We sell robot kits to schools and hobby clubs, and customers keep asking for one that can drive up to an object and pick it up. We need a small radio-controlled tracked chassis with a robot arm and claw, for dry indoor floors.

1. Volume is 1,000 a year. It is a middle-priced product, so cost matters, but it must survive a classroom.
2. Chassis and tracks fit within 360 x 360 mm in plan. Ready to run, it weighs at most 3.2 kg.
3. It drives at 0.6 m/s or more on a level floor, turns on the spot and crosses a 20 mm door sill. The middle 200 mm of its width clears the floor by at least 25 mm.
4. The arm lifts and holds 100 g at full reach, at least 220 mm from its first joint, without tipping the machine. It also picks objects off the floor in front of the body.
5. The claw takes flat-sided blocks up to 50 mm wide without squeezing them out, and can turn them through at least 150 degrees.
6. The arm uses the standard hobby servos we stock: case 40 x 20 mm, ear holes on 48.5 x 10 mm, 25-tooth output. Our game-pad receiver, 42 x 24 x 10 mm, goes inside.
7. Our sensor posts need two places at the front of the top: an 8 mm hole with four 3 mm holes on a 16 mm circle.
8. The battery charges in place from a 12 to 20 V adaptor with a 5.5 x 2.1 mm plug, and lasts half an hour of mixed use. One switch, reachable from outside, cuts every drive.
9. Servos, drive motors and circuit boards can be changed with hand tools and no soldering.
10. We are a sheet-metal shop with some turning. We can pay for special tooling only on parts that run to tens of thousands a year.

# The design

**What the brief asks of the drives and the arm**

1. **Turning on the spot sizes the track motors.** At 3.2 kg (31 N), with 231 mm of track on the floor, 278 mm between track centres and friction of 0.6, each track must push 0.6 x 31 x 231 / (4 x 278) = 3.9 N. With about 1.6 N of rolling drag that is 5.5 N, or 0.15 N m at the sprocket's 27.8 mm pitch radius.

2. **Holding 100 g at full reach sizes the shoulder.** I estimate the claw at 140 g, the forearm at 175 g and the upper arm at 135 g. With the arm level, the moment is 9.81 x (0.1 x 0.26 + 0.14 x 0.19 + 0.175 x 0.12 + 0.135 x 0.03) = about 0.76 N m.

**Chassis: where motors, battery and arm go**

3. **Two decks between two flat side plates.** A single deck would put boards and battery on top, where the arm swings. Two decks leave 45 mm between their inner faces. The tallest plug stands 33.6 mm above the lower deck, which leaves 11 mm for its wire to bend. The decks also tie each side plate at two heights. All are 2 mm aluminium 5052-H32.

4. **Motors above the upper deck.** Between the decks, each motor with its tags would take 69 mm from either side of the electronics bay. On top they stand on bent brackets, and the side plates are scooped down at the rear to clear them.

5. **No turntable under the arm.** It would add a fifth servo of about 60 g and a bearing, and the chassis can already turn the arm. Four servos remain: shoulder, elbow, wrist roll and grip.

**Tracks without a special wheel**

6. **Pinned links, not a rubber belt.** A belt has one fixed length and needs its own tensioner and mould. Two tracks of 85 links make 170,000 alike links a year, which pays for a mould. Each is glass-filled nylon with an 8.3 mm pitch. Stainless pins of 1.8 mm join them, headed from wire. Slots of 4 mm travel at idler and rear wheel take up about 12 mm of loop, more than one link, so any slack can be removed.

7. **Ball bearings are the wheels.** Ten 628 bearings (8 x 24 x 8 mm) run directly on the track's knuckles, so no wheel needs making. Three guide lugs form two 9 mm lanes. The wheels use the inner lane with 0.5 mm each way, so one link suits both sides.

8. **Each sprocket is two laser-cut discs.** A solid toothed wheel would need milling. The discs have 21 teeth and stand on three pillars. Seven teeth lie between pillars, so the rows line up however the discs are joined. A brass hub grips the motor shaft's flat and drives the outer disc by a 7 mm hexagon.

9. **Motor: 37 mm gearmotor, 255 rpm.** One turn pays out 21 x 8.3 = 174 mm, so the speed is 0.74 m/s. Rated torque is 0.1 N m and stall 0.45. A turn on the spot is above the rating but a third of stall, so it must be brief.

**An arm at the limit of its servo**

10. **Lengths.** Shoulder to elbow is 102 mm, and elbow to pad centre 158 mm with the claw shut. Another 10 mm in the upper arm would add 0.415 kg x 9.81 x 0.01 = 0.04 N m and leave the shoulder no reserve.

| Joint | Needs | Servo gives, lasting / stall |
|---|---|---|
| Shoulder | 0.76 N m | 0.8 / 1.62 |
| Elbow | about 0.31 N m | 0.8 / 1.62 |
| Wrist roll | under 0.05 N m | 0.8 / 1.62 |
| Grip | limited to about 0.26 N m | 0.8 / 1.62 |

11. **Both cheeks carry each pitch joint.** A servo output alone would take the arm's side load overhung. A U bracket is screwed to the horn on one side and runs on a flanged 3 x 8 x 4 bearing on the other. The same U serves shoulder and elbow, and one servo holder serves three servos.

12. **Jaws that stay parallel.** Plain pivoting jaws, 82 mm from gear axis to pad, would each swing 18 degrees for a 50 mm block. Their faces would then stand about 36 degrees apart and push it out. Here each finger rides on a toothed crank and a pair of guide links, all 31.5 mm long. The cranks mesh at 30 mm centres, so one servo moves both. At 0.26 N m, each jaw presses with at least 0.26 / (2 x 0.0315) = 4 N. Two jaws then hold 100 g at any friction above 0.12. Apart from the servo's own output, the pivots are turned brass journals in reamed eyes.

**Power and leads**

13. A two-cell 1,300 mAh pack feeds two 7.2 V, 5 A servo rails and a 6 A motor rail: 72 W / 7.4 V + 6 A = about 16 A. Fuse and main switch are 20 A types. The switch stands under the upper deck's rear overhang. The charger is on the servo board, with its jack at the rear.

14. Each servo's 300 mm lead plugs into a 400 mm extension at a U bracket's cheek. Bows of spare lead feed the joints. The upper deck has two curved, rubber-lined slots, 6.5 mm wide, that let the plugs through. The extensions use the right one, and each motor's leads the one on its side. A tie under the deck takes any pull on the extensions.

**How the pieces are made**

- Decks, side plates, brackets, discs, palm, guide links and fingers: 2 or 3 mm 5052, laser-cut, and bent where needed at 2 mm inside radius. Holes close to a bend are drilled afterwards in a jig. Pivot eyes are reamed.
- Cranks: laser-cut, then the teeth are milled.
- Track links: moulded, with side cores for the pin bores, which have 0.5 degrees of draft.
- Track pins: cold-headed and knurled.
- Hubs, bushes and posts: turned from brass C360; the hubs' hexagons are then milled.
- Circuit boards: FR4, etched and soldered.
- Bought: servos, horns, gearmotors, bearings, battery, receiver, switch, connectors and fasteners.

**Order of assembly**

1. Fit boards, switch, receiver and battery to the lower deck, and plug the inner leads.
2. Screw on the side plates. Add the upper deck, already carrying motor brackets and base U.
3. Fit axles, motors and sprockets, then wrap and pin the tracks and set their sag.
4. Build the upper arm and set it in the base U; then the forearm, then the claw.
5. Tie the extension sockets, lead the extensions down and plug them in at the rear.

**Check against the brief**

- Volume and price: tooling is kept to the links and pins; not costed. The whole must be priced before release, with the crank teeth and the hubs' hexagons bought in, as the shop does no milling.
- Classroom use: not shown. Drops, and knocks on the claw, which hangs on the wrist servo's output alone, have to be worked out and tested.
- Plan size: met, 318 x 320 mm with the idler fully forward.
- Mass: met by estimate, to be weighed. Chassis sheet 690, wheels 480, tracks 370, motors 340, sprockets 150, arm 480 and electrics 200 make about 2.7 kg. That is over my own specification of 2.4 kg, as the width is over its 315 mm.
- Speed: 0.74 m/s at the motor's stated speed; to be tested under load.
- Turning on the spot: to be tested. Long turns overload the motors, so the controller must read their current and end a turn once the mean square of either motor's, over the last minute, reaches that of the rated 0.7 A. A turn takes about 1 A, which from rest allows 60 x (0.7 / 1)² = 29 s. The model so far only stops a jammed track, so this limit has still to be added. How long a turn that allows in use, and whether the windings stay cool enough, is to be tested.
- Door sill: to be tested. The front run meets it at about 49 degrees, but between wheels a sharp edge can press the track 2.5 mm up against the side plate. The plate's edge must be raised there, or given a plastic runner.
- Floor clearance: met, 29 mm under the lowest screw tips.
- Reach: met, 242 mm with the claw fully open and 260 mm shut.
- Holding 100 g at full reach: missed on a low pack, when stall falls to 1.4 N m and lasting torque to about 0.7. A charged pack holds it by estimate, with almost no reserve. A spring at the shoulder must carry part of the arm's weight, so that the servo's share stays well below 0.7 N m over the whole swing, also when the arm leans back. Its kind, force and anchors, and its room beside the servo leads, have still to be worked out. The model that follows doesn't have this spring yet, and that holds up its release.
- Tipping: met. About the front road wheel, load and arm give 0.1 x 190 + 0.45 x 44 = 39 kg mm, against at least 2.2 x 115 = 253 from the chassis.
- Picking off the floor: met. With the upper arm level, the elbow is 137 mm up and the claw hangs at least 144 mm below it, its middle 118 mm ahead of the decks and about 10 mm ahead of the tracks.
- Claw: met, 55 mm opening, parallel pads, 180 degrees of roll.
- Stock servos, receiver and sensor posts: met. Brackets and palm suit the 40 x 20 mm case and 48.5 x 10 mm ear holes, and the horns have 25 teeth. The 10 mm high receiver lies between the decks. The upper deck's front has two 8 mm holes, each with four of 3 mm on a 16 mm circle.
- Charging in place: provided; to be tested.
- Half an hour: to be tested. At 2 A average, 1.3 Ah gives 39 minutes.
- One switch: met. It feeds every drive, and its rocker is 38 mm in from the rear edge, in the 45 mm gap between the decks. The arm has no brakes, so it sinks when power is cut. The shoulder spring must also slow this fall, with 100 g in the claw, yet not drive the empty, bent arm upward, so that no hand is pinched; whether the dead servo's drag is enough for both, and whether the elbow needs a spring too, is to be tested.
- Service: met with a condition. Servos and boards are unplugged and unscrewed. A motor change means opening the track and drawing off the sprocket, and the new motor must come with its lead attached.

The tracks have no spring tensioner, so their sag is reset by hand. The motors have no encoders, so the driver corrects the course.

design.py (build123d, millimetres) builds the pieces and their assembly, and ends with product, the parts list, where each made piece names the folder of its shop programs. Its other words: bodies: what moves as one, the first standing still; joins: how the copies of a body hold; joints: a tree, each at 0 in the pose drawn; loops: pins that close a linkage; couples: gears, screws, belts and cables; rolls: how it runs on the floor; cables: drawn only; order: each copy with the way it comes from, and how far; show: about six seconds of the product at work; along: threaded on before the wire is fixed; yearly: how many are made in a year; spec: the ratings, loads, sizes and flows of such a product; drives: what moves each axis; tools: tool points with their payload. Part 1 of 3:

FILE: design.py
"""TK-400 crawler with a four-servo arm. It faces -x; its left side is -y."""
from collections import defaultdict
from math import acos, asin, atan2, cos, degrees, dist, pi, radians, sin, sqrt, tan

from build123d import *


# Sheet and small fasteners
SHEET, PLATE, BEND_R = 2, 3, 2
M3_CLEAR, M4_CLEAR, PIVOT_HOLE, M3_FIT = 3.4, 4.5, 3.2, 3.1
SQUARE = 10  # four M3 on a square join bracket to bracket
HORN_PCD, CENTRE_HOLE, HEAD_ROOM = 14, 8, 6.5
SHIM, PIVOT_PLAY, LEAD_IN = 0.5, 0.2, 0.3

# Track
WIDTH, TRACK_W = 320, 42
TRACK_Y = (WIDTH - TRACK_W) / 2
LINKS, PITCH, KNUCKLE_R = 85, 8.3, 2.2
BAR_W, BAR_T, BAR_END = 2.6, 1.5, 2.5  # the wheels ride on the knuckles, clear of the bars
RIB_H, RIB_TIP, RIB_R, RIB_END = 5, 2, 0.8, 1.5
FRONT_KNUCKLES = [(-17, -11), (-7, -4), (4, 7), (11, 17)]  # the outer two are the barrels that the teeth push
REAR_KNUCKLES = [(-TRACK_W / 2, -17.3), (-1.5, 1.5), (17.3, TRACK_W / 2)]
LANE_Y, LUG_W, LUG_H, LUG_DRAFT = 5.5, 2, 3.5, 5  # three lugs make two lanes, so one link suits both sides; the wheels run in the inner lane with 0.5 each way
WINDOW_W, WINDOW_MOUTH, WINDOW_TOP = 3.2, 4, 2.9  # the windows leave a tooth 1 each way as it enters
PIN_D, PIN_L, PIN_HEAD_L = 1.8, TRACK_W - 1, 2.5
PIN_SLIP, PIN_FREE, CORE_DRAFT = 1.9, 2, 0.5  # the shank slides through the rear knuckles and turns in the front ones
KNURL_TEETH, KNURL_ROOT, KNURL_CREST, KNURL_LAND = 8, 2.05, 2.29, 0.25  # only the crests of the pin's head bite, and its roots clear the tightest seat
PIN_SEAT, PIN_SEAT_Y, BORE_LEAD_IN = 2.2, PIN_L / 2 - PIN_HEAD_L, 0.2  # the head's seat in the outer knuckle ends in a shoulder

# Running gear
WHEEL_D, WHEEL_W, AXLE_D, AXLE_L, AXLE_HOLE = 24, 8, 8, 30, 8.4  # bearing 628
AXLE_WASHER = (8.4, 15, 1.6)  # ISO 7092: the lugs pass 1 mm outside it
SPRING_WASHER_D, SPRING_WASHER_T, SPRING_WASHERS = 14.8, 2, 4  # DIN 127; with their splits in line they nest 10 high, so 8 mm of thread start the nut
WHEEL_STEP = 77
WHEEL_Y, WHEEL_Z = TRACK_Y - LANE_Y, WHEEL_D / 2 + KNUCKLE_R + RIB_H
ROAD_WHEELS = [((k - 1.5) * WHEEL_STEP, WHEEL_Z) for k in range(4)]
IDLER = (-145, 54)
AXLE_TRAVEL, IDLER_SET = 4, 0.3  # slots for idler and rear wheel give 12 mm of track, more than a link; the wheel is set right back, and the idler forward until the top run is straight
AXLES = [(IDLER[0] - IDLER_SET, IDLER[1]), *ROAD_WHEELS]
SPROCKET, TEETH, SPROCKET_D, TOOTH_TIP = (55, 114), 21, 60, 0.9  # seven teeth to a pillar: the rows line up however the discs are joined
PITCH_R = PITCH / 2 / sin(pi / TEETH)
SEAT_R = KNUCKLE_R + 0.15
PILLAR_L, PILLAR_AF, PILLAR_PCD = 26, 4.7, 24
DISC_Y = (PILLAR_L + SHEET) / 2
HUB_D, HUB_L, HUB_EDGE, GRUB_AT, REAM_SHORT = 14, PILLAR_L + SHEET, 0.5, 9, 0.3
SPIGOT_D, SPIGOT_L, HEXAGON_AF, SPIGOT_PLAY = 8, 1.9, 7, 0.03  # the hub drives the outer disc by a hexagon
HUB_THREAD_L, HUB_PILOT_L = 9, 12  # the M3 centre thread and the hole drilled for it
HUB_TURN = 30  # no pillar stands over the grub screw, whichever way the hexagon goes in
HUB_WASHER = (3.2, 9, 0.8)  # ISO 7093

# Frame
SIDE_Y = WHEEL_Y - WHEEL_W / 2 - SPRING_WASHERS * SPRING_WASHER_T - SHEET  # inner face of a side plate
SIDE_EDGE, SIDE_CORNER_R = 9.5, 3
SIDE_PEAK, SCOOP_MID, SCOOP_END, SIDE_REAR_X = (13, 116), (30, 92), (62, 80), 93
DECK_Z, LOWER_Z = 82, 33
DECK_FRONT, DECK_REAR, DECK_NOSE_Y = -58, 152, 73
UPPER_TAIL = [(114, 114), (DECK_REAR, 97)]
LOWER_TAIL = [(100, 112), (DECK_REAR, 56)]  # its corners are cut back, clear of the gap between side plate and track
FLANGE_X, FLANGE_H, FLANGE_HOLE = (-21, 86), 15, 8
FRAME_SCREW_X = (-14, 61)
FRAME_SCREW_Z = (LOWER_Z + FLANGE_HOLE, DECK_Z - FLANGE_HOLE)
SLOT_L, SLOT_W = 10, 3.5
NOSE_SLOT, TAIL_SLOTS = (-45, 0), [(128, -80), (128, 80)]
ROSETTES, ROSETTE_PCD, ROSETTE_HOLE = [(-40, -72), (-40, 72)], 16, 3  # four holes round a centre hole, for accessories
SPARE_HOLES = [(-25, 0), (28, -51), (28, 51), (81, 0)]
CABLE_SLOT, CABLE_SLOT_R, CABLE_SLOT_W, CABLE_SLOT_ARC = (51, -38), 11, 6.5, (20, 105)  # servo and motor plugs pass through
GROMMET_T = 0.8  # the lining of the curved slots

# Gearmotor, 37 mm face
GEARBOX_D, GEARBOX_L, CAN_D, CAN_L, CAP_L = 37, 22, 32, 40, 3
SHAFT_D, SHAFT_FLAT, SHAFT_L, SHAFT_OFFSET, SHAFT_EDGE = 6, 2.5, 21, 7, 0.6
BOSS_D, BOSS_L, FACE_PCD, TERMINAL_R, TAG_L = 12, 5.5, 31, 12, 4
CAN_SLOT, CAN_SLOT_AT = (10, 2.5), 18
FACE_SCREWS = [(FACE_PCD / 2 * cos(radians(a)), FACE_PCD / 2 * sin(radians(a))) for a in (0, 60, 120, 180)]
MOTOR_H = SPROCKET[1] - SHAFT_OFFSET - DECK_Z
MOTOR_Y, MOUNT_W, MOUNT_FOOT = 115.5, 42, 32
MOUNT_SCREWS = [(x, y) for x in (-13, 13) for y in (12, 25)]  # from the gearbox's face
HUB_GAP = TRACK_Y - MOTOR_Y - DISC_Y - SHEET / 2
HUB_BORE_L = SHAFT_L - HUB_GAP  # pushed home, the hub seats on the shaft's end, in line with the track

# Standard servo: z along the output from the bottom of the case, x from the middle of the case
SERVO_L, SERVO_W, SERVO_H, SERVO_BOSS_H, SERVO_BOSS_D = 40, 20, 37, 40.5, 12.9
OUTPUT_X, EAR_L, EAR_W, EAR_Z, EAR_T, EAR_HOLE = -10, 54.5, 18.5, 26.5, 2.5, 4.3
EAR_HOLES = [(x, y) for x in (-24.25, 24.25) for y in (-5, 5)]
SERVO_SEAMS, LEAD_Z, GROMMET_L = (7, 23), 5, 3.5
SPLINE_TEETH, SPLINE_D, SPLINE_ROOT = 25, 5.9, 5.4  # 25T servo spline; the horn is a push fit on it
HORN_D, HORN_T, HORN_EDGE, HORN_HUB_D, HORN_H, HORN_WEB, HORN_Z = 20, 3, 0.3, 9, 4.5, 1.2, 45.5

# Arm brackets
U_INSIDE, U_W, U_REACH, U_SPARE = 52, 25, 55, (18, 34)
U_MID = HORN_Z - U_INSIDE / 2  # the middle of a U, above its servo's bottom
PIVOT_D, PIVOT_W, PIVOT_FLANGE_D, PIVOT_FLANGE_T = 8, 4, 9.5, 0.9  # bearing F693
PIVOT_SEAT = PIVOT_D + 0.03  # a slip fit once it is anodised
PIVOT_Z = HORN_Z - U_INSIDE - SHEET - PIVOT_FLANGE_T
WALL_Z = PIVOT_Z + PIVOT_W + SHIM
HOLDER_L, HOLDER_BASE, HOLDER_WALL, TAB_W = 58, 14.5, 27, 8.7
HOLDER_GRID_Z, HOLDER_GRID_X, HOLDER_LIGHT = 11, (-15, -5, 5, 15), 7
CLINCH_HOLE = 4.2
ANGLE_FROM, ANGLE_END, ANGLE_Z = 4, 37, (0, 32)
UPPER_ARM = ANGLE_END - OUTPUT_X + U_REACH

# Claw: x forward from the gear axes, z as for its servo
GEAR_MODULE, GEAR_TEETH, GEAR_BACKLASH, SECTOR_TEETH = 1.5, 20, 0.15, 8
DRIVE_PHASE, IDLE_PHASE = 2, 2.5  # half a tooth apart, so that they mesh
GEAR_Y = GEAR_MODULE * GEAR_TEETH / 2
CRANK_L, CRANK_HUB_R, CRANK_END_R = 31.5, 11, 5
GUIDE_AT, GUIDE_W, GUIDE_END_R = (21, 5), 6, 4.3
KNEE = (GUIDE_AT[0], GUIDE_AT[1] - GEAR_Y)  # a finger's second pivot, from its first
FINGER_L, FINGER_BACK, FINGER_W, PAD_L, PAD_H, PAD_R, PAD_SCREW = 56, -6, 6, 10.5, 10, 7, (51, -11)
PALM_TAIL, PALM_TAIL_W, PALM_SIDE, PALM_FRAME_W, PALM_FRAME_END = -22, 20, 23, 20, -56
WINDOW_SPAN, PALM_WINDOW_W, PALM_NOTCH = (-44, -24), 11, (9, 2.5)
PALM_PILOT = 13  # it takes the servo's boss, and so sets the gears' centres
FOOT_X, FOOT_LEG, FOOT_AXIS, FOOT_SCREW_X = -26, 12.5, 7, -17.5
PALM_TOP = SERVO_H + SHEET
# Every pivot is a brass journal in a reamed eye. Its seat is pressed into finger or palm, and its screw is tightened on it to 0.7 N m
EYE_D, JOURNAL_D, SEAT_D, SEAT_SHORT, BUSH_TAPER = 4.5, 4.46, 4.53, 0.2, (0.15, 0.4)
COLLAR, GUIDE_FOOT, IDLE_FOOT_D = (7, 0.3), (8, 0.8), 10
FINGER_Z = HORN_Z - COLLAR[1] - PLATE
GUIDE_Z = (PALM_TOP + GUIDE_FOOT[1] + PIVOT_PLAY / 2, HORN_Z)
GUIDE_SPACER = (5.2, 8, 3.5)
POST_Z, POST_SEAT = SERVO_H + SEAT_SHORT, (SEAT_D, SHEET - SEAT_SHORT)
BUSHES = {  # the level of its lower end, and from there up each diameter and its length
    "Knuckle bush": (FINGER_Z + SEAT_SHORT, [(SEAT_D, PLATE - SEAT_SHORT), COLLAR, (JOURNAL_D, PLATE + PIVOT_PLAY)]),
    "Knee bush": (GUIDE_Z[0] - PIVOT_PLAY, [(JOURNAL_D, FINGER_Z - GUIDE_Z[0] + PIVOT_PLAY), (SEAT_D, PLATE), COLLAR, (JOURNAL_D, SHEET + PIVOT_PLAY)]),
    "Guide post": (POST_Z, [POST_SEAT, GUIDE_FOOT, (JOURNAL_D, HORN_Z + SHEET + PIVOT_PLAY - PALM_TOP - GUIDE_FOOT[1])]),
    "Idle post": (POST_Z, [POST_SEAT, (IDLE_FOOT_D, HORN_Z - PALM_TOP), (JOURNAL_D, PLATE + PIVOT_PLAY)]),
}

# Electrics, on the lower deck; fuse, charge jack and the plugs of battery, servos and motors stand at its open rear edges
BOARD_T, BOARD_R, STANDOFF_H, BOARD_EDGE, BOARD_HOLE = 1.6, 3, 8, 4, 3.2
SHROUD_T, KEY_W, PLUG_PLAY, TAIL_L = 0.8, 1, 0.2, 3.2
CONNECTORS = {  # poles, pitch, pin, hole, plug width, wafer, plug height; no plug fits a socket of another kind
    "Battery": (2, 5, 1.7, 1.8, 3.8, 5, 12),  # XT30U
    "Switch": (2, 5.7, 1.7, 1.8, 7.5, 10, 14),  # Molex Mega-Fit
    "Power": (2, 3.96, 1.6, 1.7, 7, 3.2, 13),  # JST VH
    "Motor": (2, 2.5, 0.9, 1, 4.2, 2, 7.5),  # JST XH
    "Receiver": (6, 2.5, 0.85, 0.95, 4.2, 2, 7.5),  # JST XH
    "Signal": (10, 2.5, 0.85, 0.95, 4.2, 2, 7.5),  # JST XH
    "Servo": (3, 2.54, 1, 1.1, 2.6, 2.5, 14),  # three-pin servo plug with key rib
}
CHANNEL_X, CHANNEL_Y, CHANNEL_STEP = 28, -3, 8
BOARDS = {  # centre, size, and each socket's kind, place and turn
    "Servo board": ((110, 0), (76, 100), {
        "battery": ("Battery", 31, -15, -90), "switch": ("Switch", 8, -28, 0), "power out": ("Power", -8, -35, -90),
        "signal out": ("Signal", -34, -22, 90), "receiver": ("Receiver", -34, 28, 90),
        **{f"channel {k + 1}": ("Servo", CHANNEL_X, CHANNEL_Y + k * CHANNEL_STEP, 180) for k in range(6)}}),
    "Motor board": ((66, -80), (62, 46), {
        "power in": ("Power", 8, 17.5, 180), "signal in": ("Signal", -19, 0, -90), "right motor": ("Motor", 25, 6, 90), "left motor": ("Motor", 25, -8, 90)}),
}
MID_PILLARS = {"Servo board": [(21, -13.5)], "Motor board": []}  # it bears the push on the rear plugs
JACK_AT, JACK, JACK_AXIS, JACK_HOLE = (38, -37), (14.4, 9, 11), 6.5, 1.6  # 5.5 x 2.1 power jack, its mouth at the servo board's edge
JACK_PINS = [(-13.7, 0), (-7.7, 0), (-10.7, 4.7)]
SWITCH_PEGS, PEG_HOLE = [(3.2, -6.2), (3.2, 6.2)], 3  # the Mega-Fit header's two locating pegs
BATTERY_X, BATTERY, CUSHION_T, STRAP_W, STRAP_T = 44, (35, 70, 14), 1, 16, 1
RECEIVER_AT, RECEIVER = (10, 60), (24, 42, 10)
SWITCH_AT, SWITCH_H, SWITCH_PANEL, SWITCH_FOOT = (108, 76), 16, (38, 27), 18  # the rocker lies under the upper deck's overhang, behind the right motor
SWITCH_HOLE, SWITCH_DEEP, SWITCH_TAB_L, SWITCH_TAB_STEP = (30.1, 11.1), 16, 9, 10  # 30 x 11 rocker cut-out, 6.3 mm tabs
SWITCH_SCREWS = [(-12, -12), (-12, 12)]
DECK_WINDOWS = [(104, 0, 42, 80), (66, -80, 42, 54), (11, -86, 42, 42), (55, 80, 54, 54), (6, 96, 32, 22)]
HANK_BORE, BUNDLE_BORE, TIE_T, TIE_W, TIE_HEAD = 5.6, 6.6, 1, 3, (2.5, 3.5)
SERVO_LEAD_L, EXTENSION_L, CRIMP_L = 300, 400, 8  # each servo's own lead plugs into an extension
SERVO_CHANNELS = {"elbow": 2, "roll": 3, "shoulder": 4, "grip": 6}
UPPER_TIE_Z, BASE_TIE_Z, TIE_ON_SOCKET = 10, 20, 2  # the extensions' sockets are tied to the right cheeks of the two U brackets

SHOULDER_X, SHOULDER_LEAN, FOREARM_RISE = -45, 26.5, 1.5
JAW_ANGLE, JAW_OPEN = 21.5, 65
JAW_SHUT = degrees(asin((PAD_H - FINGER_BACK - GEAR_Y) / CRANK_L))  # the pads meet


# ---------------------------------------------------------------- sketch helpers
def polar(r, angle, about=(0, 0)):
    return about[0] + r * cos(radians(angle)), about[1] + r * sin(radians(angle))


def square(x=0, y=0):
    return [(x + a * SQUARE / 2, y + b * SQUARE / 2) for a in (-1, 1) for b in (-1, 1)]


def horn_holes(x=0, y=0, angles=(0, 90, 180, 270)):
    return [polar(HORN_PCD / 2, a, (x, y)) for a in angles]


def discs(places, d):
    """Round holes of one size, as a sketch."""
    with BuildSketch() as s:
        with Locations(*places):
            Circle(d / 2)
    return s.sketch


def tangent(a, ra, b, rb):
    """The line that touches two circles on the right of the way from a to b; a radius may be 0."""
    out = degrees(atan2(b[1] - a[1], b[0] - a[0]) - acos((ra - rb) / dist(a, b)))
    return polar(ra, out, a), polar(rb, out, b)


def rounded(corners):
    """A polygon of (x, y, corner radius)."""
    with BuildSketch() as s:
        with BuildLine():
            Polyline(*[c[:2] for c in corners], close=True)
        make_face()
        for x, y, r in corners:
            if r:
                fillet(s.vertices().sort_by_distance((x, y, 0))[0], r)
    return s.sketch


def bent(outside):
    """The section of a sheet whose outer face runs through these points, turning left at each bend."""
    ways = [(Vector(*b) - Vector(*a)).normalized() for a, b in zip(outside, outside[1:])]
    left = [Vector(-w.Y, w.X) * SHEET for w in ways]
    inside = [Vector(*p) + n for p, n in zip(outside, [left[0], *(a + b for a, b in zip(left, left[1:])), left[-1]])]
    ends = (0, len(outside) - 1)
    return rounded([*((*p, 0 if k in ends else BEND_R + SHEET) for k, p in enumerate(outside)),
                    *((p.X, p.Y, 0 if k in ends else BEND_R) for k, p in reversed(list(enumerate(inside))))])


def spline_section():
    """25T servo spline."""
    return [polar((SPLINE_D, SPLINE_ROOT)[k % 2] / 2, k * 180 / SPLINE_TEETH) for k in range(2 * SPLINE_TEETH)]


UP = (Align.CENTER, Align.CENTER, Align.MIN)
DOWN = (Align.CENTER, Align.CENTER, Align.MAX)
CUT = Mode.SUBTRACT


# ---------------------------------------------------------------- frame
def make_side_plate():
    """A flat wedge, the same on both sides; x and y are the product's x and z."""
    front, rear, shoulder = ROAD_WHEELS[0], (ROAD_WHEELS[-1][0] - AXLE_TRAVEL / 2, WHEEL_Z), (SIDE_REAR_X, SCOOP_END[1])
    top, chin = tangent(SIDE_PEAK, 0, IDLER, SIDE_EDGE), tangent(IDLER, SIDE_EDGE, front, SIDE_EDGE)
    sole, back = tangent(front, SIDE_EDGE, rear, SIDE_EDGE), tangent(rear, SIDE_EDGE, shoulder, 0)
    with BuildPart() as p:
        with BuildSketch() as s:
            with BuildLine():
                for line in (top, chin, sole, back, (shoulder, SCOOP_END)):
                    Line(*line)
                for a, b in ((top, chin), (chin, sole), (sole, back)):
                    RadiusArc(a[1], b[0], -SIDE_EDGE)
                ThreePointArc(SCOOP_END, SCOOP_MID, SIDE_PEAK)
            make_face()
            fillet([s.vertices().sort_by_distance((*c, 0))[0] for c in (SIDE_PEAK, shoulder)], SIDE_CORNER_R)
            add(discs(ROAD_WHEELS[:-1], AXLE_HOLE), mode=CUT)
            with Locations(IDLER, rear):
                SlotCenterToCenter(AXLE_TRAVEL, AXLE_HOLE, mode=CUT)
            add(discs([(x, z) for x in FRAME_SCREW_X for z in FRAME_SCREW_Z], M3_CLEAR), mode=CUT)
        extrude(amount=SHEET, dir=(0, 0, 1))
    return p.part


def deck_blank(tail):
    """Outer face on z = 0, flanges toward +z, with the slot that both decks have."""
    flat = SIDE_Y - BEND_R - SHEET
    half = [(DECK_FRONT, DECK_NOSE_Y, 4), (FLANGE_X[0], flat, 0), (FLANGE_X[1], flat, 0), *((*corner, 4) for corner in tail)]
    with BuildPart() as p:
        extrude(rounded([(x, -y, r) for x, y, r in half] + half[::-1]), SHEET, dir=(0, 0, 1))
        with BuildSketch(Plane.YZ.offset(FLANGE_X[0])):
            add(bent([(-SIDE_Y, FLANGE_H), (-SIDE_Y, 0), (SIDE_Y, 0), (SIDE_Y, FLANGE_H)]))
        extrude(amount=FLANGE_X[1] - FLANGE_X[0])
        fillet(p.edges().filter_by(Axis.Y).group_by(Axis.Z)[-1], 3)
        extrude(Plane.XZ * discs([(x, FLANGE_HOLE) for x in FRAME_SCREW_X], CLINCH_HOLE), SIDE_Y, both=True, mode=CUT)
        with BuildSketch():
            with Locations(NOSE_SLOT):
                SlotOverall(SLOT_L, SLOT_W)
        extrude(amount=SHEET, mode=CUT)
    return p.part


def cable_slot(margin):
    """The curved opening for the leads, about its centre, widened all round."""
    with BuildSketch() as s:
        with BuildLine(mode=Mode.PRIVATE) as way:
            CenterArc((0, 0), CABLE_SLOT_R, *CABLE_SLOT_ARC)
        SlotArc(way.wire(), CABLE_SLOT_W + 2 * margin)
    return s.sketch


def make_upper_deck():
    with BuildPart() as p:
        add(deck_blank(UPPER_TAIL))
        with BuildSketch():
            with Locations(CABLE_SLOT):
                add(cable_slot(GROMMET_T))
            mirror(about=Plane.XZ)
            mounts = [(SPROCKET[0] + x, side * (MOTOR_Y - y)) for x, y in MOUNT_SCREWS for side in (-1, 1)]
            add(discs([*SPARE_HOLES, *square(SHOULDER_X), *mounts], M3_CLEAR))
            with Locations(*TAIL_SLOTS):
                SlotOverall(SLOT_L, SLOT_W)
            with Locations(*ROSETTES):
                Circle(CENTRE_HOLE / 2)
                with PolarLocations(ROSETTE_PCD / 2, 4):
                    Circle(ROSETTE_HOLE / 2)
        extrude(amount=SHEET, both=True, mode=CUT)
    return p.part


def make_lower_deck():
    with BuildPart() as p:
        add(deck_blank(LOWER_TAIL))
        with BuildSketch():  # windows and holes for the electrics
            for x, y, long, wide in DECK_WINDOWS:
                with Locations((x, y)):
                    RectangleRounded(long, wide, 5)
            with Locations((BATTERY_X, 0)), GridLocations(BATTERY[0] + STRAP_T + 2, 0, 2, 1):
                RectangleRounded(STRAP_T + 2, STRAP_W + 2, 1)
            add(discs([(BOARDS[name][0][0] + x, BOARDS[name][0][1] + y) for name in BOARDS for x, y in board_holes(name)], M3_CLEAR))
            add(discs([(SWITCH_AT[0] + x, SWITCH_AT[1] + y) for x, y in SWITCH_SCREWS], M3_CLEAR))
        extrude(amount=SHEET, mode=CUT)
    return p.part


def make_motor_bracket():
    """Foot on z = 0, reaching toward -y; the motor's face bears on y = 0."""
    with BuildPart() as p:
        with BuildSketch(Plane.YZ):
            add(bent([(-MOUNT_FOOT, 0), (SHEET, 0), (SHEET, MOTOR_H)]))
        extrude(amount=MOUNT_W / 2, both=True)
        with BuildSketch(Plane.XZ):
            with Locations((0, MOTOR_H)):
                Circle(MOUNT_W / 2)
            split(bisect_by=Plane.XZ.offset(-MOTOR_H), keep=Keep.BOTTOM)
        extrude(amount=-SHEET)
        fillet(p.edges().filter_by(Axis.Z).group_by(Axis.Y)[0], 3)
        with BuildSketch(Plane.XZ):
            add(discs([(x, MOTOR_H + z) for x, z in FACE_SCREWS], M3_CLEAR))
            add(discs([(0, MOTOR_H + SHAFT_OFFSET)], BOSS_D + 0.3))
        extrude(amount=-SHEET, mode=CUT)
        extrude(discs([(x, -y) for x, y in MOUNT_SCREWS], M3_CLEAR), SHEET, mode=CUT)
    return p.part


# ---------------------------------------------------------------- track and sprocket
def knuckles():
    """(x, from y, to y) of each knuckle; between them the pin lies bare, and the track is an open lattice."""
    return [(PITCH / 2, *span) for span in FRONT_KNUCKLES] + [(-PITCH / 2, *span) for span in REAR_KNUCKLES]


def link_windows():
    """The room for the two rows of teeth, flared toward the sprocket."""
    with BuildPart() as p:
        with BuildSketch(Plane.YZ):
            with Locations((-DISC_Y, 0), (DISC_Y, 0)):
                Polygon((-WINDOW_MOUTH / 2, -BAR_T), (WINDOW_MOUTH / 2, -BAR_T), (WINDOW_W / 2, WINDOW_TOP), (-WINDOW_W / 2, WINDOW_TOP), align=None)
        extrude(amount=PITCH / 2, both=True)
    return p.part


def core_pin(x):
    """The bore through the knuckles at x, from the middle of the link to its +y edge, where it has a lead-in.
    Its play and its draft lie inward: the flank that the pin pulls on is straight, and a taut track has the sprocket's pitch."""
    d = PIN_FREE if x > 0 else PIN_SLIP
    stations = {0: d}
    for y0, y1 in [(max(a, 0), min(b, PIN_SEAT_Y)) for row, a, b in knuckles() if row == x and b > 0]:
        stations[y0] = d
        stations[y1] = d = d + 2 * (y1 - y0) * tan(radians(CORE_DRAFT))

    def centre(d):
        return x * (1 - (d - PIN_D) / PITCH)

    axis, seat, mouth = (centre(d), d, y1) if x > 0 else (x, PIN_SEAT, TRACK_W / 2)
    with BuildPart() as p:
        for y, size in stations.items():
            with BuildSketch(Plane.XZ.offset(-y)), Locations((centre(size), 0)):
                Circle(size / 2)
        loft(ruled=True)
        if x < 0:
            extrude(Plane.XZ.offset(-PIN_SEAT_Y) * discs([(x, 0)], PIN_SEAT), PIN_SEAT_Y - mouth)
        with Locations((axis, mouth)):
            Cone(seat / 2 - BORE_LEAD_IN, seat / 2 + BORE_LEAD_IN, 2 * BORE_LEAD_IN, rotation=(-90, 0, 0), align=DOWN)
            Cylinder(seat / 2 + BORE_LEAD_IN, TRACK_W / 2, rotation=(-90, 0, 0), align=UP)
    return p.part


def make_track_link(bored=True):
    """x along the track, y across it, z toward the ground; the pins lie at x = +-PITCH / 2, its own at the rear."""
    with BuildPart() as p:
        with BuildSketch(Plane.XZ) as s:  # the bar and its rib
            Polygon((-BAR_W / 2, -BAR_T), (BAR_W / 2, -BAR_T), (BAR_W / 2, 0), (RIB_TIP / 2, RIB_H), (-RIB_TIP / 2, RIB_H), (-BAR_W / 2, 0), align=None)
            fillet(s.vertices().group_by(Axis.Y)[-1], RIB_R)
        extrude(amount=TRACK_W / 2, both=True)
        with BuildSketch():  # a web to each knuckle
            for x, y0, y1 in knuckles():
                with Locations((x / 2, (y0 + y1) / 2)):
                    Rectangle(PITCH / 2, y1 - y0)
        extrude(amount=BAR_T, both=True)
        with BuildSketch(Plane.YZ):  # the ends slope both ways, so the knuckles stand out from the edge
            half = [(TRACK_W / 2 - BAR_END, -BAR_T), (TRACK_W / 2, 0), (TRACK_W / 2, KNUCKLE_R), (TRACK_W / 2 - RIB_END, RIB_H)]
            Polygon(*half, *((-y, z) for y, z in half[::-1]), align=None)
        extrude(amount=PITCH, both=True, mode=Mode.INTERSECT)
        for y in (-2 * LANE_Y, 0, 2 * LANE_Y):
            with BuildSketch(Plane.XY.offset(-BAR_T)):  # guide lug
                with Locations((0, y)):
                    Rectangle(BAR_W, LUG_W)
            extrude(amount=-LUG_H, taper=LUG_DRAFT)
        add(link_windows(), mode=CUT)
        for x, y0, y1 in knuckles():
            with Locations((x, (y0 + y1) / 2)):
                Cylinder(KNUCKLE_R, y1 - y0, rotation=(90, 0, 180 if x > 0 else 0))
        if bored:
            for x in (-PITCH / 2, PITCH / 2):
                half = core_pin(x)
                add([half, half.mirror(Plane.XZ)], mode=CUT)
    return p.part


def make_track_pin():
    """Its point on z = 0, its knurled head at the top."""
    neck = PIN_L - PIN_HEAD_L
    with BuildPart() as p:
        with BuildSketch(Plane.XZ):
            Polygon((0, 0), (PIN_D / 2 - LEAD_IN, 0), (PIN_D / 2, LEAD_IN), (PIN_D / 2, neck), (PIN_FREE / 2, neck), (KNURL_CREST / 2, neck + LEAD_IN),
                    (KNURL_CREST / 2, PIN_L), (0, PIN_L), align=None)
        revolve()
        with BuildSketch(Plane.XY.offset(neck)), PolarLocations(0, KNURL_TEETH):  # the knurl's grooves
            half = 180 / KNURL_TEETH - degrees(KNURL_LAND / KNURL_CREST)
            Polygon((KNURL_ROOT / 2, 0), polar(KNURL_CREST / 2, -half), (KNURL_CREST, 0), polar(KNURL_CREST / 2, half), align=None)
        extrude(amount=PIN_HEAD_L, mode=CUT)
    return p.part


def sprocket_section():
    """Seats for the pin barrels, the first on +x, with straight flanks between them."""
    half = 180 / TEETH
    tip = half - degrees(TOOTH_TIP / SPROCKET_D)
    with BuildSketch() as s:
        with BuildLine():
            for k in range(TEETH):
                a = 2 * half * k
                seat, before, after = polar(PITCH_R, a), polar(SPROCKET_D / 2, a - tip), polar(SPROCKET_D / 2, a + tip)
                fall, rise = tangent(seat, SEAT_R, before, 0), tangent(after, 0, seat, SEAT_R)
                Line(*fall)
                ThreePointArc(fall[0], polar(PITCH_R - SEAT_R, a), rise[1])
                Line(*rise)
                Line(after, polar(SPROCKET_D / 2, a + 2 * half - tip))
        make_face()
        add(discs(pillar_places(), M3_FIT), mode=CUT)
    return s.sketch


def pillar_places():
    return [polar(PILLAR_PCD / 2, a) for a in (0, 120, 240)]


def make_outer_sprocket():
    with BuildPart() as p:
        extrude(sprocket_section(), SHEET, dir=(0, 0, 1))
        with BuildSketch():
            RegularPolygon(HEXAGON_AF / 2, 6, major_radius=False)
        extrude(amount=SHEET, mode=CUT)
    return p.part


def make_inner_sprocket():
    with BuildPart() as p:
        extrude(sprocket_section(), SHEET, dir=(0, 0, 1))
        extrude(discs([(0, 0)], HUB_D + 0.3), SHEET, mode=CUT)
    return p.part


def make_hub():
    with BuildPart() as p:
        Cylinder(HUB_D / 2, HUB_L, align=UP)
        chamfer(p.edges().filter_by(GeomType.CIRCLE), HUB_EDGE)
        with BuildSketch(Plane.XY.offset(HUB_L)):
            Circle(SPIGOT_D / 2)
            RegularPolygon((HEXAGON_AF - SPIGOT_PLAY) / 2, 6, major_radius=False, rotation=HUB_TURN, mode=Mode.INTERSECT)
        extrude(amount=SPIGOT_L)
        with BuildSketch(Plane.XZ):  # bore for the 6 mm gearbox shaft, and the M3 centre thread
            reamed, pilot, top = HUB_BORE_L - REAM_SHORT, SHAFT_D / 2 - 0.1, HUB_L + SPIGOT_L
            Polygon((0, 0), (SHAFT_D / 2 + LEAD_IN, 0), (SHAFT_D / 2, LEAD_IN), (SHAFT_D / 2, reamed), (pilot, reamed), (pilot, HUB_BORE_L), (0, HUB_BORE_L), align=None)
            Polygon((0, top - HUB_PILOT_L), (1.25, top - HUB_PILOT_L + 0.75), (1.25, top - HUB_THREAD_L), (1.5, top - HUB_THREAD_L), (1.5, top), (0, top), align=None)
        revolve(mode=CUT)
        extrude(Plane.YZ * discs([(0, GRUB_AT)], 4), -HUB_D / 2, mode=CUT)  # M4 grub screw
    return p.part


# ---------------------------------------------------------------- arm brackets
def make_u_bracket():
    """Back on z = 0; the joint's axis runs along y. One cheek takes a horn, the other bearing F693."""
    half = U_INSIDE / 2 + SHEET
    with BuildPart() as p:
        with BuildSketch(Plane.YZ):
            add(bent([(-half, U_REACH + U_W / 2), (-half, 0), (half, 0), (half, U_REACH + U_W / 2)]))
        extrude(amount=U_W / 2, both=True)
        with BuildSketch(Plane.XZ):
            SlotCenterToCenter(2 * U_REACH, U_W, rotation=90)
            add(discs([(0, U_REACH)], PIVOT_SEAT), mode=CUT)
            add(discs([*horn_holes(0, U_REACH), *((0, z) for z in U_SPARE)], PIVOT_HOLE), mode=CUT)
        extrude(amount=half, both=True, mode=Mode.INTERSECT)
        seats = p.edges().filter_by(GeomType.CIRCLE).filter_by(lambda e: abs(e.radius - PIVOT_SEAT / 2) < 0.001).group_by(Axis.Y)
        chamfer(seats[0] + seats[-1], LEAD_IN)
        extrude(discs([*square(), (0, -16), (0, 16)], M3_CLEAR), SHEET, mode=CUT)
        extrude(discs([(0, 0)], HOLDER_LIGHT), SHEET, mode=CUT)
    return p.part


def make_servo_holder():
    """In its servo's coordinates: base at -y, back wall under the case, a tab under each ear."""
    with BuildPart() as p:
        with BuildSketch(Plane.YZ):
            add(bent([(SERVO_W / 2, EAR_Z), (-HOLDER_BASE, EAR_Z), (-HOLDER_BASE, WALL_Z), (HOLDER_WALL - HOLDER_BASE, WALL_Z)]))
        extrude(amount=HOLDER_L / 2, both=True)
        with Locations((0, 0, EAR_Z - 2 * (BEND_R + SHEET) + 1)):  # room for the case, with relief for the tabs' bends
            Box(HOLDER_L - 2 * TAB_W, 2 * HOLDER_WALL, EAR_Z, align=UP, mode=CUT)
        ends = p.edges().filter_by(Axis.Z).filter_by(lambda e: abs(e.center().X) > HOLDER_L / 2 - 0.1 and e.center().Y > 0)
        fillet(ends, 1.5)
        extrude(Plane.XY.offset(EAR_Z) * discs(EAR_HOLES, M4_CLEAR), -SHEET, mode=CUT)
        extrude(Plane.XY.offset(WALL_Z) * discs([(OUTPUT_X, 0), (-OUTPUT_X, 0)], CLINCH_HOLE), SHEET, mode=CUT)
        extrude(Plane.XY.offset(WALL_Z) * discs([*horn_holes(OUTPUT_X), *horn_holes(-OUTPUT_X)], PIVOT_HOLE), SHEET, mode=CUT)
        with BuildSketch(Plane.XZ.offset(HOLDER_BASE)):
            add(discs(sorted({c for x in HOLDER_GRID_X for c in square(x, HOLDER_GRID_Z)}), M3_CLEAR))
            add(discs([(x, HOLDER_GRID_Z) for x in HOLDER_GRID_X], HOLDER_LIGHT))
        extrude(amount=-SHEET, mode=CUT)
    return p.part


def make_angle_bracket():
    """In the shoulder servo's coordinates: one leg on the holder's base, the other across the servo's far end."""
    back = -HOLDER_BASE - SHEET
    with BuildPart() as p:
        with BuildSketch(Plane.XY.offset(ANGLE_Z[0])):
            add(bent([(ANGLE_FROM, back), (ANGLE_END, back), (ANGLE_END, U_W / 2)]))
        extrude(amount=ANGLE_Z[1] - ANGLE_Z[0])
        fillet(p.edges().filter_by(Axis.Y).group_by(Axis.X)[0] + p.edges().filter_by(Axis.X).group_by(Axis.Y)[-1], 3)
        for face, at in ((Plane.XZ.offset(HOLDER_BASE), (HOLDER_GRID_X[-1], HOLDER_GRID_Z)), (Plane.YZ.offset(ANGLE_END - SHEET), (0, U_MID))):
            with BuildSketch(face):
                add(discs(square(*at), M3_CLEAR))
                add(discs([at], HOLDER_LIGHT))
            extrude(amount=SHEET, mode=CUT)
    return p.part


# ---------------------------------------------------------------- claw
def grip_servo_holes():
    return [(y, OUTPUT_X - GEAR_Y - x) for x, y in EAR_HOLES]


def make_palm():
    nose, frame, tail = GUIDE_AT[0] + 5, PALM_FRAME_W / 2, PALM_TAIL_W / 2
    with BuildPart() as p:
        with BuildSketch():
            add(rounded([(PALM_TAIL, -tail, 2), (-frame - 3, -tail, 2), (-frame, -GEAR_Y, 2), (-frame, PALM_FRAME_END, 4), (frame, PALM_FRAME_END, 4),
                         (frame, -GEAR_Y, 3), (nose, -tail, 4), (nose, tail, 4), (frame, GEAR_Y, 3), (frame - 3, PALM_SIDE, 4),
                         (3 - frame, PALM_SIDE, 4), (-frame - 3, tail, 2), (PALM_TAIL, tail, 2)]))
            with Locations((0, PALM_FRAME_END)):
                RectangleRounded(PALM_NOTCH[0], 2 * PALM_NOTCH[1], 1, mode=CUT)
            with Locations((0, sum(WINDOW_SPAN) / 2)):
                RectangleRounded(PALM_WINDOW_W, WINDOW_SPAN[1] - WINDOW_SPAN[0], 1, mode=CUT)
            add(discs([(0, -GEAR_Y)], PALM_PILOT), mode=CUT)
            add(discs([(0, GEAR_Y), (GUIDE_AT[0], -GUIDE_AT[1]), GUIDE_AT], EYE_D), mode=CUT)
            add(discs([*grip_servo_holes(), (FOOT_SCREW_X, -SQUARE / 2), (FOOT_SCREW_X, SQUARE / 2)], M3_CLEAR), mode=CUT)
        extrude(amount=SHEET)
    return p.part


def make_wrist_foot():
    """The leg lies on z = 0, on the palm; the foot bears on the roll horn at x = 0."""
    axis = FOOT_AXIS + SHEET
    with BuildPart() as p:
        with BuildSketch(Plane.XZ):
            add(bent([(0, axis + HORN_D / 2), (0, 0), (FOOT_LEG, 0)]))
        extrude(amount=HORN_D / 2, both=True)
        with BuildSketch(Plane.YZ):
            SlotCenterToCenter(2 * axis, HORN_D, rotation=90)
            add(discs([(0, axis)], HEAD_ROOM), mode=CUT)
            add(discs(horn_holes(0, axis, (0, 90, 180)), PIVOT_HOLE), mode=CUT)
        extrude(amount=FOOT_LEG, mode=Mode.INTERSECT)
        fillet(p.edges().filter_by(Axis.Z).group_by(Axis.X)[-1], 2)
        extrude(discs([(FOOT_SCREW_X - FOOT_X, y) for y in (-SQUARE / 2, SQUARE / 2)], M3_CLEAR), SHEET, mode=CUT)
    return p.part


def gear_flank(r):
    """Half the angle of an involute tooth at radius r."""
    base, involute = GEAR_Y * cos(radians(20)), lambda a: tan(a) - a
    return degrees((pi * GEAR_MODULE - GEAR_BACKLASH) / 4 / GEAR_Y + involute(radians(20)) - involute(acos(min(base / r, 1))))


def sector_teeth(phase):
    """The angles of a crank's teeth from its arm; phase teeth lie before the square."""
    return [90 + (k - phase) * 360 / GEAR_TEETH for k in range(SECTOR_TEETH)]


def crank_section(phase):
    """The arm along +x, the toothed sector toward +y."""
    tip, base, root = GEAR_Y + GEAR_MODULE, GEAR_Y * cos(radians(20)), GEAR_Y - 1.25 * GEAR_MODULE
    teeth, mid = sector_teeth(phase), (tip + base) / 2
    with BuildSketch() as s:
        with BuildLine():
            for a in teeth:
                for way in (-1, 1):
                    ThreePointArc(*[polar(r, a + way * gear_flank(r)) for r in (base, mid, tip)])
                Line(polar(tip, a - gear_flank(tip)), polar(tip, a + gear_flank(tip)))
            for a, b in zip(teeth, teeth[1:]):
                ThreePointArc(polar(base, a + gear_flank(base)), polar(root, (a + b) / 2), polar(base, b - gear_flank(base)))
            first, last = polar(base, teeth[0] - gear_flank(base)), polar(base, teeth[-1] + gear_flank(base))
            back, inner = tangent((0, 0), CRANK_HUB_R, (CRANK_L, 0), CRANK_END_R), (CRANK_L, CRANK_END_R)
            heel, neck = tangent(last, 0, (0, 0), CRANK_HUB_R), (GEAR_Y, CRANK_END_R)
            Line(*heel)
            RadiusArc(heel[1], back[0], -CRANK_HUB_R)
            Line(*back)
            ThreePointArc(back[1], (CRANK_L + CRANK_END_R, 0), inner)
            Polyline(inner, neck, first)
        make_face()
        add(discs([(CRANK_L, 0)], EYE_D), mode=CUT)
        add(discs(horn_holes(angles=(0, 180)), M3_FIT), mode=CUT)
    return s.sketch


def make_drive_crank():
    with BuildPart() as p:
        extrude(crank_section(DRIVE_PHASE), PLATE, dir=(0, 0, 1))
        extrude(discs([(0, 0)], HEAD_ROOM), PLATE, mode=CUT)
    return p.part


def make_idle_crank():
    with BuildPart() as p:
        extrude(crank_section(IDLE_PHASE), PLATE, dir=(0, 0, 1))
        extrude(discs([(0, 0)], EYE_D), PLATE, mode=CUT)
    return p.part


def make_guide_link():
    with BuildPart() as p:
        with BuildSketch() as s:
            Rectangle(CRANK_L, GUIDE_W, align=(Align.MIN, Align.CENTER))
            add(discs([(0, 0), (CRANK_L, 0)], 2 * GUIDE_END_R))
            fillet(s.vertices().filter_by(lambda v: abs(abs(v.Y) - GUIDE_W / 2) < 0.01), 3)
            add(discs([(0, 0), (CRANK_L, 0)], EYE_D), mode=CUT)
        extrude(amount=SHEET)
    return p.part


def make_finger():
    """From its pivot on the crank; +y is away from the other finger."""
    face, waist = FINGER_BACK - PAD_H, FINGER_BACK - FINGER_W
    knee_r = GUIDE_END_R
    back, belly = tangent((KNEE[0] + 3, FINGER_BACK), 0, (0, 0), CRANK_END_R), tangent((0, 0), CRANK_END_R, KNEE, knee_r)
    throat = (KNEE[0] + sqrt(knee_r**2 - (waist - KNEE[1]) ** 2), waist)
    with BuildPart() as p:
        with BuildSketch() as s:
            with BuildLine():
                Polyline(throat, (FINGER_L - PAD_L, waist), (FINGER_L - PAD_L, face), (FINGER_L, face), (FINGER_L, FINGER_BACK), *back)
                ThreePointArc(back[1], (-CRANK_END_R, 0), belly[0])
                Line(*belly)
                RadiusArc(belly[1], throat, -knee_r)
            make_face()
            for corner, r in (((FINGER_L, FINGER_BACK), PAD_R), (back[0], 10), (throat, 2), ((FINGER_L - PAD_L, waist), 1.5), ((FINGER_L, face), 1), ((FINGER_L - PAD_L, face), 1)):
                fillet(s.vertices().sort_by_distance((*corner, 0))[0], r)
            add(discs([(0, 0), KNEE], EYE_D), mode=CUT)
            add(discs([PAD_SCREW], PIVOT_HOLE), mode=CUT)
        extrude(amount=PLATE, dir=(0, 0, 1))
    return p.part


def make_finger_pad():
    """In its finger's coordinates."""
    face = FINGER_BACK - PAD_H
    with BuildPart() as p:
        with BuildSketch():
            add(rounded([(FINGER_L - PAD_L, face, 1), (FINGER_L, face, 1), (FINGER_L, FINGER_BACK, PAD_R), (FINGER_L - PAD_L, FINGER_BACK, 1)]))
            add(discs([PAD_SCREW], PIVOT_HOLE), mode=CUT)
        extrude(amount=SHEET)
    return p.part


def bush_outline(name):
    """(diameter, z) along the outside from the lower end, with a lead-in at both ends."""
    (narrow, long), corners, z = BUSH_TAPER, [], 0
    for d, length in BUSHES[name][1]:
        ramp = long if corners and 0 < d - corners[-1][0] < narrow else 0  # from a journal up to a seat
        corners += [(d, z + ramp), (d, z + length)]
        z += length
    first, last = corners[0][0], corners[-1][0]
    return [(first - 2 * narrow, 0), (first, long), *corners[1:-1], (last, z - long), (last - 2 * narrow, z)]


def bush(name):
    outline = [(d / 2, z) for d, z in bush_outline(name)]
    with BuildPart() as p:
        with BuildSketch(Plane.XZ):
            Polygon((M3_FIT / 2, 0), *outline, (M3_FIT / 2, outline[-1][1]), align=None)
        revolve()
    return p.part


def make_knuckle_bush():
    return bush("Knuckle bush")


def make_knee_bush():
    return bush("Knee bush")


def make_guide_post():
    return bush("Guide post")


def make_idle_post():
    return bush("Idle post")


# ---------------------------------------------------------------- electrics
def board_holes(name):
    long, wide = BOARDS[name][1]
    return [(a * (long / 2 - BOARD_EDGE), b * (wide / 2 - BOARD_EDGE)) for a in (-1, 1) for b in (-1, 1)] + MID_PILLARS[name]


def poles(kind, x=0, y=0, turn=0):
    """Where a connector's pins stand, pin 1 first."""
    count, pitch = CONNECTORS[kind][:2]
    return [polar((k - (count - 1) / 2) * pitch, turn, (x, y)) for k in range(count)]


def board(name):
    with BuildPart() as p:
        with BuildSketch():
            RectangleRounded(*BOARDS[name][1], BOARD_R)
            add(discs(board_holes(name), BOARD_HOLE), mode=CUT)
            for socket in BOARDS[name][2].values():
                add(discs(poles(*socket), CONNECTORS[socket[0]][3]), mode=CUT)
        extrude(amount=BOARD_T)
    return p.part


def make_servo_board():
    with BuildPart() as p:
        add(board("Servo board"))
        extrude(Pos(*JACK_AT) * discs(JACK_PINS, JACK_HOLE), BOARD_T, mode=CUT)
        extrude(Pos(*BOARDS["Servo board"][2]["switch"][1:3]) * discs(SWITCH_PEGS, PEG_HOLE), BOARD_T, mode=CUT)
    return p.part


def make_motor_board():
    return board("Motor board")


def make_switch_bracket():
    """Foot on z = 0, panel's face on x = 0."""
    with BuildPart() as p:
        with BuildSketch(Plane.XZ):
            add(bent([(-SWITCH_FOOT, 0), (0, 0), (0, SWITCH_PANEL[1])]))
        extrude(amount=SWITCH_PANEL[0] / 2, both=True)
        fillet(p.edges().filter_by(Axis.Z).group_by(Axis.X)[0] + p.edges().filter_by(Axis.X).group_by(Axis.Z)[-1], 3)
        with Locations((0, 0, SWITCH_H)):
            Box(4 * SHEET, *SWITCH_HOLE, mode=CUT)
        extrude(discs(SWITCH_SCREWS, M3_CLEAR), SHEET, mode=CUT)
    return p.part


def shroud(kind):
    """A socket's length and width."""
    count, pitch, _, _, wide = CONNECTORS[kind][:5]
    return count * pitch + 2 * SHROUD_T, wide + 2 * SHROUD_T


def make_socket(kind, on_lead=False):
    """On the board's top, or crimped to a lead below z = 0; a slot in its shroud takes the plug's key."""
    count, pitch, pin, _, wide, wafer, high = CONNECTORS[kind]
    with BuildPart() as p:
        Box(*shroud(kind), wafer + high / 2, align=UP)
        with BuildSketch(Plane.XY.offset(wafer)):
            Rectangle(count * pitch + PLUG_PLAY, wide + PLUG_PLAY)
            with Locations((poles(kind)[0][0], wide / 2)):
                Rectangle(KEY_W + PLUG_PLAY, 4 * SHROUD_T)
        extrude(amount=high, mode=CUT)
        extrude(Plane.XY.offset(-TAIL_L) * discs(poles(kind), pin), TAIL_L + wafer + high / 2)
        if on_lead:
            Box(*shroud(kind), CRIMP_L, align=DOWN)
    return p.part


def make_plug(kind):
    count, pitch, pin, _, wide, wafer, high = CONNECTORS[kind]
    with BuildPart() as p:
        with Locations((0, 0, wafer)):
            Box(count * pitch, wide, high, align=UP)
        chamfer(p.edges().group_by(Axis.Z)[0], LEAD_IN)
        with Locations((poles(kind)[0][0], wide / 2, wafer + LEAD_IN)):
            Box(KEY_W, 2 * SHROUD_T, high - LEAD_IN, align=UP)
        extrude(Plane.XY.offset(wafer) * discs(poles(kind), pin), 0.6 * high, mode=CUT)
    return p.part


def make_charge_jack():
    """On the board's top, its mouth on x = 0; it takes a 5.5 x 2.1 plug."""
    with BuildPart() as p:
        Box(*JACK, align=(Align.MAX, Align.CENTER, Align.MIN))
        extrude(Plane.YZ * (discs([(0, JACK_AXIS)], 6.3) - discs([(0, JACK_AXIS)], 2)), -9, mode=CUT)
        extrude(Plane.XY.offset(-TAIL_L) * discs(JACK_PINS, JACK_HOLE - 0.1), TAIL_L + 1)
    return p.part


def make_switch():
    """Rocker: panel face on z = 0."""
    with BuildPart() as p:
        Box(33, 14, 2, align=UP)
        Box(SWITCH_HOLE[0] - 0.2, SWITCH_HOLE[1] - 0.2, SWITCH_DEEP, align=DOWN)
        with BuildSketch(Plane.XZ):
            Polygon((-12, 2), (12, 2), (12, 6), (0, 3.3), (-12, 3.3), align=None)
        extrude(amount=4.5, both=True)
        with BuildSketch(Plane.XZ):  # a snap wing at each end
            half = SWITCH_HOLE[0] / 2
            Polygon((-half - 0.5, -SHEET), (-half + 0.1, -SHEET - 6), (half - 0.1, -SHEET - 6), (half + 0.5, -SHEET), align=None)
        extrude(amount=3, both=True)
        with GridLocations(SWITCH_HOLE[0] - 3.4, 0, 2, 1):  # room for the wings to give
            Box(1.2, SWITCH_HOLE[1], SHEET + 9, align=DOWN, mode=CUT)
        with Locations((0, 0, -SWITCH_DEEP)), GridLocations(SWITCH_TAB_STEP, 0, 2, 1):
            Box(0.8, 6.3, SWITCH_TAB_L, align=DOWN)
    return p.part


def pack(size):
    with BuildPart() as p:
        Box(*size, align=UP)
        fillet(p.edges().filter_by(Axis.Y), 2)
    return p.part


def make_cushion():
    with BuildPart() as p:
        Box(*BATTERY[:2], CUSHION_T, align=UP)
    return p.part

def make_strap():
    """Round the battery, its cushion and the deck under them."""
    inside = BATTERY[2] + CUSHION_T + SHEET
    with BuildPart() as p:
        with BuildSketch(Plane.XZ):
            with Locations((0, inside / 2 - SHEET)):
                RectangleRounded(BATTERY[0] + 2 * STRAP_T, inside + 2 * STRAP_T, STRAP_T)
                Rectangle(BATTERY[0], inside, mode=CUT)
        extrude(amount=STRAP_W / 2, both=True)
    return p.part


def tie(bore):
    with BuildPart() as p:
        Cylinder(bore / 2 + TIE_T, TIE_W)
        with Locations((bore / 2 + TIE_T, 0)):
            Box(*TIE_HEAD, TIE_W)
        Cylinder(bore / 2, TIE_W, mode=CUT)
    return p.part


def cheek_tie(*rows):
    """Round a U bracket's cheek, whose outer face is y = 0, and the sockets that lie on it; rows: how many lie in each layer."""
    long, wide = shroud("Servo")
    half = [(U_W / 2, -SHEET), (U_W / 2, 0), *((count * long / 2, (k + 1) * wide) for k, count in enumerate(rows))]
    with BuildPart() as p:
        with BuildSketch() as s:
            inside = Polygon(*half, *((-x, y) for x, y in half[::-1]), align=None)
            offset(amount=TIE_T)
            with Locations((0, half[-1][1] + TIE_T)):
                Rectangle(*TIE_HEAD[::-1])
            add(inside, mode=CUT)
        extrude(amount=TIE_W / 2, both=True)
    return p.part


def make_grommet():
    """Edging strip, as it lies round a curved slot; the sheet's middle is z = 0."""
    with BuildPart() as p:
        extrude(cable_slot(2 * GROMMET_T), SHEET / 2 + GROMMET_T, both=True)
        extrude(cable_slot(3 * GROMMET_T) - cable_slot(GROMMET_T), SHEET / 2, both=True, mode=CUT)
        extrude(cable_slot(0), SHEET, both=True, mode=CUT)
    return p.part


# ---------------------------------------------------------------- bought units
def make_servo_case():
    with BuildPart() as p:
        with BuildSketch():
            RectangleRounded(SERVO_L, SERVO_W, 1.5)
        extrude(amount=SERVO_H)
        chamfer(p.edges().group_by(Axis.Z)[0] + p.edges().group_by(Axis.Z)[-1], 0.6)
        for z in SERVO_SEAMS:  # the case is in three parts
            with BuildSketch(Plane.XY.offset(z)):
                Rectangle(SERVO_L + 1, SERVO_W + 1)
                RectangleRounded(SERVO_L - 0.5, SERVO_W - 0.5, 1.3, mode=CUT)
            extrude(amount=0.3, mode=CUT)
        with BuildSketch(Plane.XY.offset(EAR_Z)):
            RectangleRounded(EAR_L, EAR_W, 1.5)
            add(discs(EAR_HOLES, EAR_HOLE), mode=CUT)
        extrude(amount=EAR_T)
        with BuildSketch(Plane.XZ):  # a gusset on each ear
            Polygon((-EAR_L / 2 + 1, EAR_Z + EAR_T), (EAR_L / 2 - 1, EAR_Z + EAR_T), (SERVO_L / 2, EAR_Z + 2 * EAR_T), (-SERVO_L / 2, EAR_Z + 2 * EAR_T), align=None)
        extrude(amount=0.7, both=True)
        with Locations((OUTPUT_X, 0, SERVO_H)):
            Cylinder(SERVO_BOSS_D / 2, SERVO_BOSS_H - SERVO_H, align=UP)
        chamfer(p.edges().sort_by(Axis.Z)[-1], 0.5)
        with Locations((OUTPUT_X, 0, SERVO_BOSS_H)):
            Cylinder(SPLINE_D / 2 + 0.05, 8, align=DOWN, mode=CUT)
        with Locations((9, 0, SERVO_H)):  # label recess
            Box(12, 16, 0.2, align=DOWN, mode=CUT)
        with Locations((-SERVO_L / 2, 0, LEAD_Z)):  # lead grommet
            Box(2 * GROMMET_L, 6.5, 3.6)
        with GridLocations(SERVO_L - 6, SERVO_W - 6, 2, 2):  # four case screws
            Cylinder(2, 1.5, align=UP, mode=CUT)
            with Locations((0, 0, 0.4)):
                Cylinder(1.6, 1.1, align=UP)
    return p.part


def make_servo_output():
    """From the horn's face, like the horn."""
    with BuildPart() as p:
        with BuildSketch(Plane.XY.offset(-HORN_WEB)):
            Polygon(*spline_section(), align=None)
        extrude(amount=HORN_WEB - HORN_H - 0.2)
        with Locations((0, 0, -HORN_H - 0.2)):
            Cylinder(SPLINE_D / 2, HORN_Z - HORN_H - SERVO_BOSS_H + 7.75, align=DOWN)
        Cylinder(1.5, 8, align=DOWN, mode=CUT)
    return p.part


def make_horn():
    """Face on z = 0, hub toward -z: a 25T socket, and four M3 on the 14 mm servo circle."""
    with BuildPart() as p:
        Cylinder(HORN_D / 2, HORN_T, align=DOWN)
        chamfer(p.edges().filter_by(GeomType.CIRCLE), HORN_EDGE)
        Cylinder(HORN_HUB_D / 2, HORN_H, align=DOWN)
        with BuildSketch(Plane.XY.offset(-HORN_H)):
            Polygon(*spline_section(), align=None)
        extrude(amount=HORN_H - HORN_WEB, mode=CUT)
        extrude(discs(horn_holes(), 3), -HORN_T, mode=CUT)
        extrude(discs([(0, 0)], PIVOT_HOLE), -HORN_WEB, mode=CUT)
    return p.part


def make_gearmotor():
    """Face on z = 0, shaft at +y."""
    with BuildPart() as p:
        Cylinder(GEARBOX_D / 2, GEARBOX_L, align=DOWN)
        chamfer(p.edges().filter_by(GeomType.CIRCLE), 0.6)
        with Locations((0, 0, -GEARBOX_L)):
            Cylinder(CAN_D / 2 - 0.6, CAN_L, align=DOWN)
        with Locations((0, 0, -GEARBOX_L - 1)):  # flux ring
            Cylinder(CAN_D / 2, CAN_L - 10, align=DOWN)
        with BuildSketch(Plane.YZ.offset(-CAN_D / 2)), Locations((0, -GEARBOX_L - CAN_SLOT_AT)):
            SlotOverall(*CAN_SLOT, rotation=90)
        extrude(amount=1, mode=CUT)
        with Locations((0, SHAFT_OFFSET, 0)):
            Cylinder(BOSS_D / 2, BOSS_L, align=UP)
            Cylinder(SHAFT_D / 2 + 0.02, 2 * BOSS_L, mode=CUT)
        with PolarLocations(FACE_PCD / 2, 6):
            Cylinder(1.5, 6, align=DOWN, mode=CUT)
    return p.part


def make_motor_cap():
    """Outer face on z = 0."""
    with BuildPart() as p:
        Cylinder(CAN_D / 2 - 0.6, CAP_L, align=UP)
        chamfer(p.edges().sort_by(Axis.Z)[0], 0.6)
        Cylinder(5, 2, align=DOWN)
        with Locations((0, 0, -2)):
            Cylinder(1.2, 1, align=UP, mode=CUT)
        with PolarLocations(9.5, 4, 45):  # vents
            Cylinder(1.7, CAP_L, align=UP, mode=CUT)
        with PolarLocations(CAN_D / 2 - 1, 2, 90):
            Box(3, 3, CAP_L, align=UP, mode=CUT)
        with PolarLocations(TERMINAL_R, 2, 90):  # solder tags
            Box(0.5, 2.8, TAG_L, align=DOWN)
    return p.part


def make_motor_shaft():
    """The flat faces -x."""
    with BuildPart() as p:
        with Locations((0, 0, 0.05 - BOSS_L)):
            Cylinder(SHAFT_D / 2 - 0.01, SHAFT_L + BOSS_L - 0.05, align=UP)
        chamfer(p.edges().sort_by(Axis.Z)[-1], SHAFT_EDGE)
        with Locations((-SHAFT_FLAT - 1, 0, SHAFT_L)):
            Box(2, SHAFT_D, 12, align=DOWN, mode=CUT)
    return p.part


# ---------------------------------------------------------------- standard parts
def ring(bore, outside, height):
    with BuildPart() as p:
        Cylinder(outside / 2, height, align=UP)
        Cylinder(bore / 2, height, align=UP, mode=CUT)
    return p.part


def shank(d, length):
    with BuildPart() as p:
        Cylinder(d / 2, length, align=DOWN)
        chamfer(p.edges().sort_by(Axis.Z)[0], 0.1 * d)
    return p.part


def hexagon(flats, height):
    """A hexagon with its corners turned off."""
    corner, edge = flats / sqrt(3), 0.06 * flats
    with BuildPart() as p:
        with BuildSketch(Plane.XZ):
            Polygon((0, 0), (flats / 2 - 0.05, 0), (corner + 0.05, edge), (corner + 0.05, height - edge), (flats / 2 - 0.05, height), (0, height), align=None)
        revolve()
        with BuildSketch():
            RegularPolygon(corner, 6)
        extrude(amount=height, mode=Mode.INTERSECT)
    return p.part


def pan_screw(d, length):
    """ISO 7045."""
    head, high = {3: (5.6, 2.4), 4: (8, 3.1)}[d]
    with BuildPart() as p:
        Cylinder(head / 2, high, align=UP)
        fillet(p.edges().sort_by(Axis.Z)[-1], 0.55 * high)
        with Locations((0, 0, high)):
            for turn in (0, 90):
                Box(0.5 * head, 0.13 * head, 0.6 * high, rotation=(0, 0, turn), align=DOWN, mode=CUT)
        add(shank(d, length))
    return p.part


def socket_screw(length, button=False):
    """ISO 4762 M3, or ISO 7380 M3."""
    head, high, key = (5.7, 1.65, 2) if button else (5.5, 3, 2.5)
    with BuildPart() as p:
        Cylinder(head / 2, high, align=UP)
        fillet(p.edges().sort_by(Axis.Z)[-1], 1.4 if button else 0.3)
        with BuildSketch(Plane.XY.offset(high)):
            RegularPolygon(key / 2, 6, major_radius=False)
        extrude(amount=-0.55 * high, mode=CUT)
        add(shank(3, length))
    return p.part


def nut(d, flats, height, collar=0):
    with BuildPart() as p:
        add(hexagon(flats, height))
        if collar:
            Cylinder(0.46 * flats, height + collar, align=UP)
        Cylinder(d / 2, height + collar, align=UP, mode=CUT)
    return p.part


def make_square_nut():
    """GB/T 39 M4."""
    with BuildPart() as p:
        Box(7, 7, 3.2, align=UP)
        Cylinder(2, 3.2, align=UP, mode=CUT)
    return p.part


def make_axle_bolt():
    with BuildPart() as p:
        add(hexagon(13, 5.3))
        add(shank(AXLE_D, AXLE_L))
    return p.part


def make_grub_screw():
    with BuildPart() as p:
        add(shank(4, 5))
        with BuildSketch():
            RegularPolygon(1, 6, major_radius=False)
        extrude(amount=-2, mode=CUT)
    return p.part


def make_spring_washer():
    """As pressed flat."""
    with BuildPart() as p:
        add(ring(AXLE_D + 0.1, SPRING_WASHER_D, SPRING_WASHER_T))
        Box(SPRING_WASHER_D, 0.6, SPRING_WASHER_T, align=(Align.MIN, Align.CENTER, Align.MIN), mode=CUT)
    return p.part


def make_pillar(length):
    with BuildPart() as p:
        with BuildSketch():
            RegularPolygon(PILLAR_AF / 2, 6, major_radius=False)
            Circle(1.5, mode=CUT)
        extrude(amount=length)
    return p.part
